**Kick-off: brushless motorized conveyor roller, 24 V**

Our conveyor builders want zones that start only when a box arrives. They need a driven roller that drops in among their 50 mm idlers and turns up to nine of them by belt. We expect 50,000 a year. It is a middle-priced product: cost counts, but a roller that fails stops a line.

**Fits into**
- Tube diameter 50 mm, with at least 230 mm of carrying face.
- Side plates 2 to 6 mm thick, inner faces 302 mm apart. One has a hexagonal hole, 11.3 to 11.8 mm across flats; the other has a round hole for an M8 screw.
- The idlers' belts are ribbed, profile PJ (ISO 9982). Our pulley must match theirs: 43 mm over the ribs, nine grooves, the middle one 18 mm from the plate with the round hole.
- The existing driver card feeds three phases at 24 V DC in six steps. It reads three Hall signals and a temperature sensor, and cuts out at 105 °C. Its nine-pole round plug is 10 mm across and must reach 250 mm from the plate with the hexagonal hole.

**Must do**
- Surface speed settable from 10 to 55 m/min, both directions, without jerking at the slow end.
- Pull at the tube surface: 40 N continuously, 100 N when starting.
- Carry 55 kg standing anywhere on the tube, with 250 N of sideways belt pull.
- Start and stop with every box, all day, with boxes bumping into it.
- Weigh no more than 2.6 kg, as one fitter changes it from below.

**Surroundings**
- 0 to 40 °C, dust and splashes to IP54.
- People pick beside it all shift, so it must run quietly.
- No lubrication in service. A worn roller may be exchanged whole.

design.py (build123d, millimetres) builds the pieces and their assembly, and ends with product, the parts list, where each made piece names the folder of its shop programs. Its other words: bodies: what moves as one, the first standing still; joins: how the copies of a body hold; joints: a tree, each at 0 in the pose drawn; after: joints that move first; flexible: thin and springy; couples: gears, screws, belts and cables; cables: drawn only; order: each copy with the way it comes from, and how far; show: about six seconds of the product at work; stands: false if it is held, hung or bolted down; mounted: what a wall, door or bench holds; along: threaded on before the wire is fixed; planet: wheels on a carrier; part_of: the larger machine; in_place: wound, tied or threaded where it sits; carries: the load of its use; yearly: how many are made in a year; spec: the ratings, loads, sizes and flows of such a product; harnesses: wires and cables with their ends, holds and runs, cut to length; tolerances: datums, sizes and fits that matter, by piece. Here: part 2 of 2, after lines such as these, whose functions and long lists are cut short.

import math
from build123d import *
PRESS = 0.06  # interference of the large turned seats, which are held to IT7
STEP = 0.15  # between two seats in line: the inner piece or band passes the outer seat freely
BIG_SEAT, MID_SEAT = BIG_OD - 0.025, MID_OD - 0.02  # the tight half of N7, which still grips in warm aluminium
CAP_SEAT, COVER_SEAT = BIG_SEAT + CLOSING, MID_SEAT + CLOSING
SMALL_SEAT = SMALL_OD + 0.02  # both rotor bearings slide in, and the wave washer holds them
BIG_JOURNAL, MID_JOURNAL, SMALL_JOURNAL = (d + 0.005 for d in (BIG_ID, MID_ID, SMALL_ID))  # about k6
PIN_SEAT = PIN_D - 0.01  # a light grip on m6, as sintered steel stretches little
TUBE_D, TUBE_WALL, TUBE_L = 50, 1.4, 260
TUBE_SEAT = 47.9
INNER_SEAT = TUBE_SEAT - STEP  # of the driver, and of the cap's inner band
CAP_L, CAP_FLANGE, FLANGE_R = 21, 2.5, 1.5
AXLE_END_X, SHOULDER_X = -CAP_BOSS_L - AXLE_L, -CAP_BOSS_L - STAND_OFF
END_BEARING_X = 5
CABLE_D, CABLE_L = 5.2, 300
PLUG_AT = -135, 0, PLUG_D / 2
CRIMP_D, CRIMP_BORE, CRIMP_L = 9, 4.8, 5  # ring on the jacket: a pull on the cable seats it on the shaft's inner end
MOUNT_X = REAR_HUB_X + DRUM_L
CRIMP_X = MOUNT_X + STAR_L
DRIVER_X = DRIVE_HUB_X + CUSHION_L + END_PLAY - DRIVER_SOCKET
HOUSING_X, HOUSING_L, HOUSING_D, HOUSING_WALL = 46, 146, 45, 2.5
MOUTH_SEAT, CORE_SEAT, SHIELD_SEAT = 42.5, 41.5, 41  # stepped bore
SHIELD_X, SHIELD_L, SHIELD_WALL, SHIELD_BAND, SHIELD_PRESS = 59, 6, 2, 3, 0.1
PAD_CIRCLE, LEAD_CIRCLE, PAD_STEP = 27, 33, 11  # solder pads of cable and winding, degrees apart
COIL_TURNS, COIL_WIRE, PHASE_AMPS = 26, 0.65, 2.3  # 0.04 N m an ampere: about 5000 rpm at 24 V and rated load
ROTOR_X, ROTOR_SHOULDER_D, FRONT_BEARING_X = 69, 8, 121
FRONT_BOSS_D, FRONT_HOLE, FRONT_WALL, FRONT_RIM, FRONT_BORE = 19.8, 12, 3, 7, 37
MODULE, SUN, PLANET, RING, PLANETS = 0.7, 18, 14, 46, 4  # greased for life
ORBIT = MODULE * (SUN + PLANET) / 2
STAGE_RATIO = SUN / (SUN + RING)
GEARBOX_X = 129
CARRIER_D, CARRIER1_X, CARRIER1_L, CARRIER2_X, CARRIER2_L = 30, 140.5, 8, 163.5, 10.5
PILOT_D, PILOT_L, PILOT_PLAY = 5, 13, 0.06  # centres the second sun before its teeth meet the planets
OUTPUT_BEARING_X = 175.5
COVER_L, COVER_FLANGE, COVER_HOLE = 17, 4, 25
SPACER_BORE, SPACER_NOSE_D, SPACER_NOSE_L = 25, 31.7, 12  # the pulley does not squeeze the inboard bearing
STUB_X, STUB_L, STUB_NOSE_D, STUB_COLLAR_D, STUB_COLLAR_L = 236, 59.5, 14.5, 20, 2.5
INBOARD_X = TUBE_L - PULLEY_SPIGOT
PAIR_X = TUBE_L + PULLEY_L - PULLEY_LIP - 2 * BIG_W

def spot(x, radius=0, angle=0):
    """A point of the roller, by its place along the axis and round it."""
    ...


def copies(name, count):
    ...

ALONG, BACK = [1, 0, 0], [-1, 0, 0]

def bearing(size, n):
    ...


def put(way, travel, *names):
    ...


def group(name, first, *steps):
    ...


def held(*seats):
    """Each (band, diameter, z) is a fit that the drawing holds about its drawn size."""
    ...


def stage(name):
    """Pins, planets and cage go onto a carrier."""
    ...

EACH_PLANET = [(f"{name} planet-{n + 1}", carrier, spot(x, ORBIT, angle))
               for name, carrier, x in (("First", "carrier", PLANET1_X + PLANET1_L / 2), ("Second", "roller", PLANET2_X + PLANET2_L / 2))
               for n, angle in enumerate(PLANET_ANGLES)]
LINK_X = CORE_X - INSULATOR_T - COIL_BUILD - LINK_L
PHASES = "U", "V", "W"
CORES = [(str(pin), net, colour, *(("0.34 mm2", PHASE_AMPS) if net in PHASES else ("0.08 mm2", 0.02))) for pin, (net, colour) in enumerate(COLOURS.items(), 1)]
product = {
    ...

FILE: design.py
    "joins": [
        *[[name, "Tube-1", "press"] for name in ("End cap-1", "Tube driver-1", "Pulley-1")],
        *[[name, "Motor housing-1", "press"] for name in ("Rear mount-1", "Rear shield-1", "Front shield-1", "Ring gear-1", "Gear cover-1")],
        *[[pin, f"{name} {part}-1", "press"] for name in ("First", "Second") for part in ("carrier", "cage") for pin in copies(f"{name} pin", PLANETS)],
        *[[ring, seat, "press"] for size, n, seats in (
            (6002, 1, ("Fixed shaft-1", "End cap-1")), (6002, 2, ("Stub shaft-1", "Pulley-1")), (6002, 3, ("Stub shaft-1", "Pulley-1")),
            (6001, 1, ("Output shaft-1", "Gear cover-1")), (6001, 2, ("Output shaft-1", "Gear cover-1")), (6001, 3, ("Stub shaft-1", "Bearing sleeve-1")),
            (625, 1, ("Rotor shaft-1",)), (625, 2, ("Rotor shaft-1",))) for ring, seat in zip(bearing(size, n), seats)],
        ["Bearing sleeve-1", "Pulley-1", "press"],
        ["Cable sleeve-1", "Fixed shaft-1", "press"],
        ["Cushion-1", "Rear mount-1", "press"],
        ["Cushion-2", "Tube driver-1", "press"],
        ["Second carrier-1", "Output shaft-1", "press"],
        ["Sun gear-1", "Rotor shaft-1", "glue"],
        ["Rear shield-1", "End insulator-1", "glue"],
        ["Rotor magnet-1", "Rotor shaft-1", "glue"],
        ["Stator core-1", "Motor housing-1", "glue"],
        ["Cushion-1", "Rear hub-1", "glue"],
        ["Cushion-2", "Drive hub-1", "glue"],
        *[["Winding-1", name, "glue"] for name in copies("End insulator", 2)],  # varnish
    ],
    "joints": [
        {"name": "rotor", "type": "hinge", "on": "frame", "moves": "rotor", "at": spot(FRONT_BEARING_X), "axis": ALONG},
        # The first carrier turns on the pilot of the output shaft
        {"name": "carrier", "type": "hinge", "on": "frame", "moves": "carrier", "at": spot(CARRIER2_X - PILOT_L / 2), "axis": ALONG},
        {"name": "roller", "type": "hinge", "on": "frame", "moves": "roller", "at": spot(END_BEARING_X), "axis": ALONG},
        *[{"name": name.lower(), "type": "hinge", "on": carrier, "moves": name.lower(), "at": place, "axis": ALONG} for name, carrier, place in EACH_PLANET],
    ],
    "couples": [
        {"follows": "carrier", "drive": "rotor", "ratio": STAGE_RATIO, "between": ["First planet-1", "Sun gear-1"], "planet": True},
        {"follows": "roller", "drive": "carrier", "ratio": STAGE_RATIO, "between": ["Second planet-1", "First carrier-1"], "planet": True},
        *[{"follows": name.lower(), "drive": carrier, "ratio": -RING / PLANET, "between": [name, "Ring gear-1"], "planet": True} for name, carrier, _ in EACH_PLANET],
    ],
    "order": [
        {"put": ["Motor housing-1"]},
        put(BACK, 95, "Front shield-1"),
        group("rotor", "Rotor shaft-1", put(BACK, 55, "Rotor magnet-1"), put(BACK, 10, *bearing(625, 1)), put(ALONG, 25, *bearing(625, 2))),
        group("sensor", "Rear shield-1", put(ALONG, 15, "Sensor board-1"), put(ALONG, 15, *copies("Board screw", 2)), put(ALONG, 15, "Wave washer-1")),
        # The motor is keyed, soldered and timed on the bench, and goes into the housing whole
        group("motor", "Stator core-1", put(BACK, 10, "End insulator-1"), put(ALONG, 10, "End insulator-2"), {"put": ["Winding-1"], "in_place": "wound"},
              put(BACK, 30, "@sensor"), put(ALONG, 60, "@rotor")),
        put(BACK, 100, "@motor"),
        put(ALONG, 65, "Sun gear-1"),
        put(ALONG, 65, "Ring gear-1"),
        put(ALONG, 65, "Thrust washer-1"),
        group("first stage", "First carrier-1", *stage("First")),
        put(ALONG, 65, "@first stage"),
        put(ALONG, 50, "Thrust washer-2"),
        group("output", "Output shaft-1", put(BACK, 25, "Second carrier-1"), *stage("Second"), put(ALONG, 60, *bearing(6001, 1)),
              put(ALONG, 50, *bearing(6001, 2)), put(ALONG, 40, "Circlip 12-1"), put(ALONG, 60, "Gear cover-1")),
        put(ALONG, 50, "@output"),
        put(ALONG, 35, "Drive hub-1"),
        put(ALONG, 35, "Cushion-2"),
        put(BACK, 10, "Crimp ring-1"),
        put(BACK, 25, "Rear mount-1"),
        group("cable end", "Fixed shaft-1", put(BACK, 40, *bearing(6002, 1)), put(BACK, 30, "Circlip 15-1"), put(BACK, 50, "End cap-1"),
              put(ALONG, 25, "Rear hub-1"), put(ALONG, 20, "Cushion-1")),
        put(BACK, 20, "@cable end"),
        put(BACK, 15, "Cable sleeve-1"),  # slid along the cable, which has passed the open bore
        group("tube", "Tube-1", put(ALONG, 65, "Tube driver-1")),
        put(ALONG, 235, "@tube"),
        group("pulley", "Stub shaft-1", put(BACK, 55, *bearing(6002, 3)), put(BACK, 45, *bearing(6002, 2)), put(BACK, 35, "Circlip 15-2"),
              put(ALONG, 60, "Pulley-1"), put(BACK, 35, "Bearing sleeve-1"), put(BACK, 15, *bearing(6001, 3)), put(BACK, 10, "Circlip 12-2")),
        put(ALONG, 30, "@pulley"),
        put(ALONG, 20, "End screw, thread lock-1"),
        put(ALONG, 10, "Plug-1"),
        put(BACK, 20, "Axle washer-1"),
        put(BACK, 20, "Axle nut, thread lock-1"),
    ],
    "harnesses": [
        # The leads are the coils' own ends in PTFE sleeves, cut and tinned first, and soldered from the open side between two legs
        {"name": "Winding leads", "after": "@sensor",
         "ends": {"coils": {"on": "Winding-1", "by": "lead", "at": spot(LINK_X, LEAD_CIRCLE / 2, 270), "out": BACK,
                            "pins": {str(n + 2): spot(LINK_X, LEAD_CIRCLE / 2, 270 + n * PAD_STEP) for n in (-1, 0, 1)}},
                  "board": {"board": "Sensor board-1", "ref": "J2", "by": "solder", "out": ALONG}},
         "runs": [["coils", 8.5, "board"]],
         "wires": [[net, f"coils.{pin}", f"board.{pin}", "AWG22 PTFE orange", PHASE_AMPS] for pin, net in enumerate(PHASES, 1)]},
        {"name": "Motor cable", "after": "@cable end",
         "ends": {"board": {"board": "Sensor board-1", "ref": "J1", "by": "solder", "out": BACK, "after": "Sensor board-1"},
                  "jacket": {"on": "Crimp ring-1", "by": "strip", "at": spot(CRIMP_X + CRIMP_L + 2), "along": ALONG},
                  "card": {"on": "Plug-1", "drawn": "Plug-1", "by": "push-pull 9", "at": PLUG_AT, "out": BACK, "fitted_in_place": True}},
         "holds": {"ring": {"by": "Crimp ring-1", "at": spot(CRIMP_X + CRIMP_L / 2), "along": ALONG},
                   "sleeve": {"by": "Cable sleeve-1", "at": spot(AXLE_END_X + 2), "along": ALONG, "after": "Cable sleeve-1"}},
         "runs": [["board", 32, spot(SHIELD_X, PAD_CIRCLE / 2, 270), "jacket"],
                  ["jacket", 4.5, "ring", 59.5, "sleeve", CABLE_L, [-80, -6, 22], [-140, -30, 12], [-185, -46, 4], [-209, -23, 3], [-185, 0, 4], "card"]],
         "wires": [[net, f"board.{pin}", f"jacket.{pin}", f"{size} {colour}", amps] for pin, net, colour, size, amps in CORES],
         "cables": [{"kind": "3x0.34+6x0.08 cable", "d": CABLE_D, "from": "jacket", "to": "card",
                     "cores": [[net, pin, pin, f"{colour} {size}", amps] for pin, net, colour, size, amps in CORES]}]},
    ],
    "tolerances": {
        "Tube": held(("JS7", TUBE_SEAT, 1), ("JS7", INNER_SEAT, CAP_L - 1), ("JS7", INNER_SEAT, DRIVER_X + 1), ("JS7", TUBE_SEAT, TUBE_L - 1)),
        "Motor housing": held(("JS7", MOUTH_SEAT, 1), ("JS7", SHIELD_SEAT, GEARBOX_X - FRONT_WALL - 1 - HOUSING_X), ("JS7", CORE_SEAT, CARRIER1_X - HOUSING_X),
                              ("JS7", MOUTH_SEAT - STEP, HOUSING_L - COVER_L + 1), ("JS7", MOUTH_SEAT, HOUSING_L - 1)),
        "End cap": held(("js7", TUBE_SEAT + PRESS, 1), ("js7", INNER_SEAT + PRESS, CAP_L - 1), ("JS6", CAP_SEAT, CAP_L - 1)),
        "Pulley": held(("js7", TUBE_SEAT + PRESS, -1), ("JS6", BIG_SEAT, 0)),
        "Tube driver": held(("js7", INNER_SEAT + PRESS, 1)),
        "Rear mount": held(("js7", MOUTH_SEAT + PRESS, HOUSING_X - MOUNT_X + 1)),
        "Front shield": held(("js7", SHIELD_SEAT + PRESS, 1 - FRONT_RIM), ("JS7", SMALL_SEAT, -FRONT_RIM)),
        **{f"{name} carrier": {"features": [{"at": [pin.position.X, pin.position.Y, 1], "d": PIN_SEAT, "size": "JS6"}
                                            for pin in PolarLocations(ORBIT, PLANETS)]} for name in ("First", "Second")},
        "Ring gear": held(("js7", CORE_SEAT + PRESS, 1)),
        "Gear cover": held(("js7", MOUTH_SEAT + PRESS, -1), ("js7", MOUTH_SEAT - STEP + PRESS, 1 - COVER_L), ("JS6", COVER_SEAT, -1)),
        "Bearing sleeve": held(("js7", BIG_SEAT + PRESS, SPACER_NOSE_L + 1), ("JS6", MID_SEAT, 1)),
        "Fixed shaft": held(("js6", BIG_JOURNAL, END_BEARING_X + 1)),
        "Stub shaft": held(("js6", MID_JOURNAL, INBOARD_X - STUB_X + 1), ("js6", BIG_JOURNAL, PAIR_X - STUB_X + 1)),
        "Output shaft": held(("js6", MID_JOURNAL, OUTPUT_BEARING_X - CARRIER2_X + 1)),
        "Rotor shaft": held(("js6", SMALL_JOURNAL, 1), ("js6", SMALL_JOURNAL, FRONT_BEARING_X - ROTOR_X + 1)),
    },
    "show": [{"move": {"rotor": 360 / STAGE_RATIO**2}, "seconds": 6, "steady": True}],
    "carries": [{"on": ["Tube-1"], "newtons": 640}],
    "spec": {
        "volts": 24, "watts": 67, "ip": 54, "rpm": 4970, "grams": 2300,  # fuse, current limit and thermal cut-out are on the driver card
        "celsius": [0, 40], "ambient": 90,  # round the roller; round the board inside it
        "work": [{"drive": "rotor", "by": "motor", "out": "roller", "travel": 28, "newtons": 1100, "rated": 110}],  # degrees a motor turn, N mm
        "mates": [["Fixed shaft-1", "hex roller", spot(SHOULDER_X), BACK], ["Stub shaft-1", "M8"]],
        "loads": [{"joint": "roller", "newton_metres": 2.8}, {"on": "Pulley-1", "newtons": 300, "way": [0, 1, 0]}],
    },
}
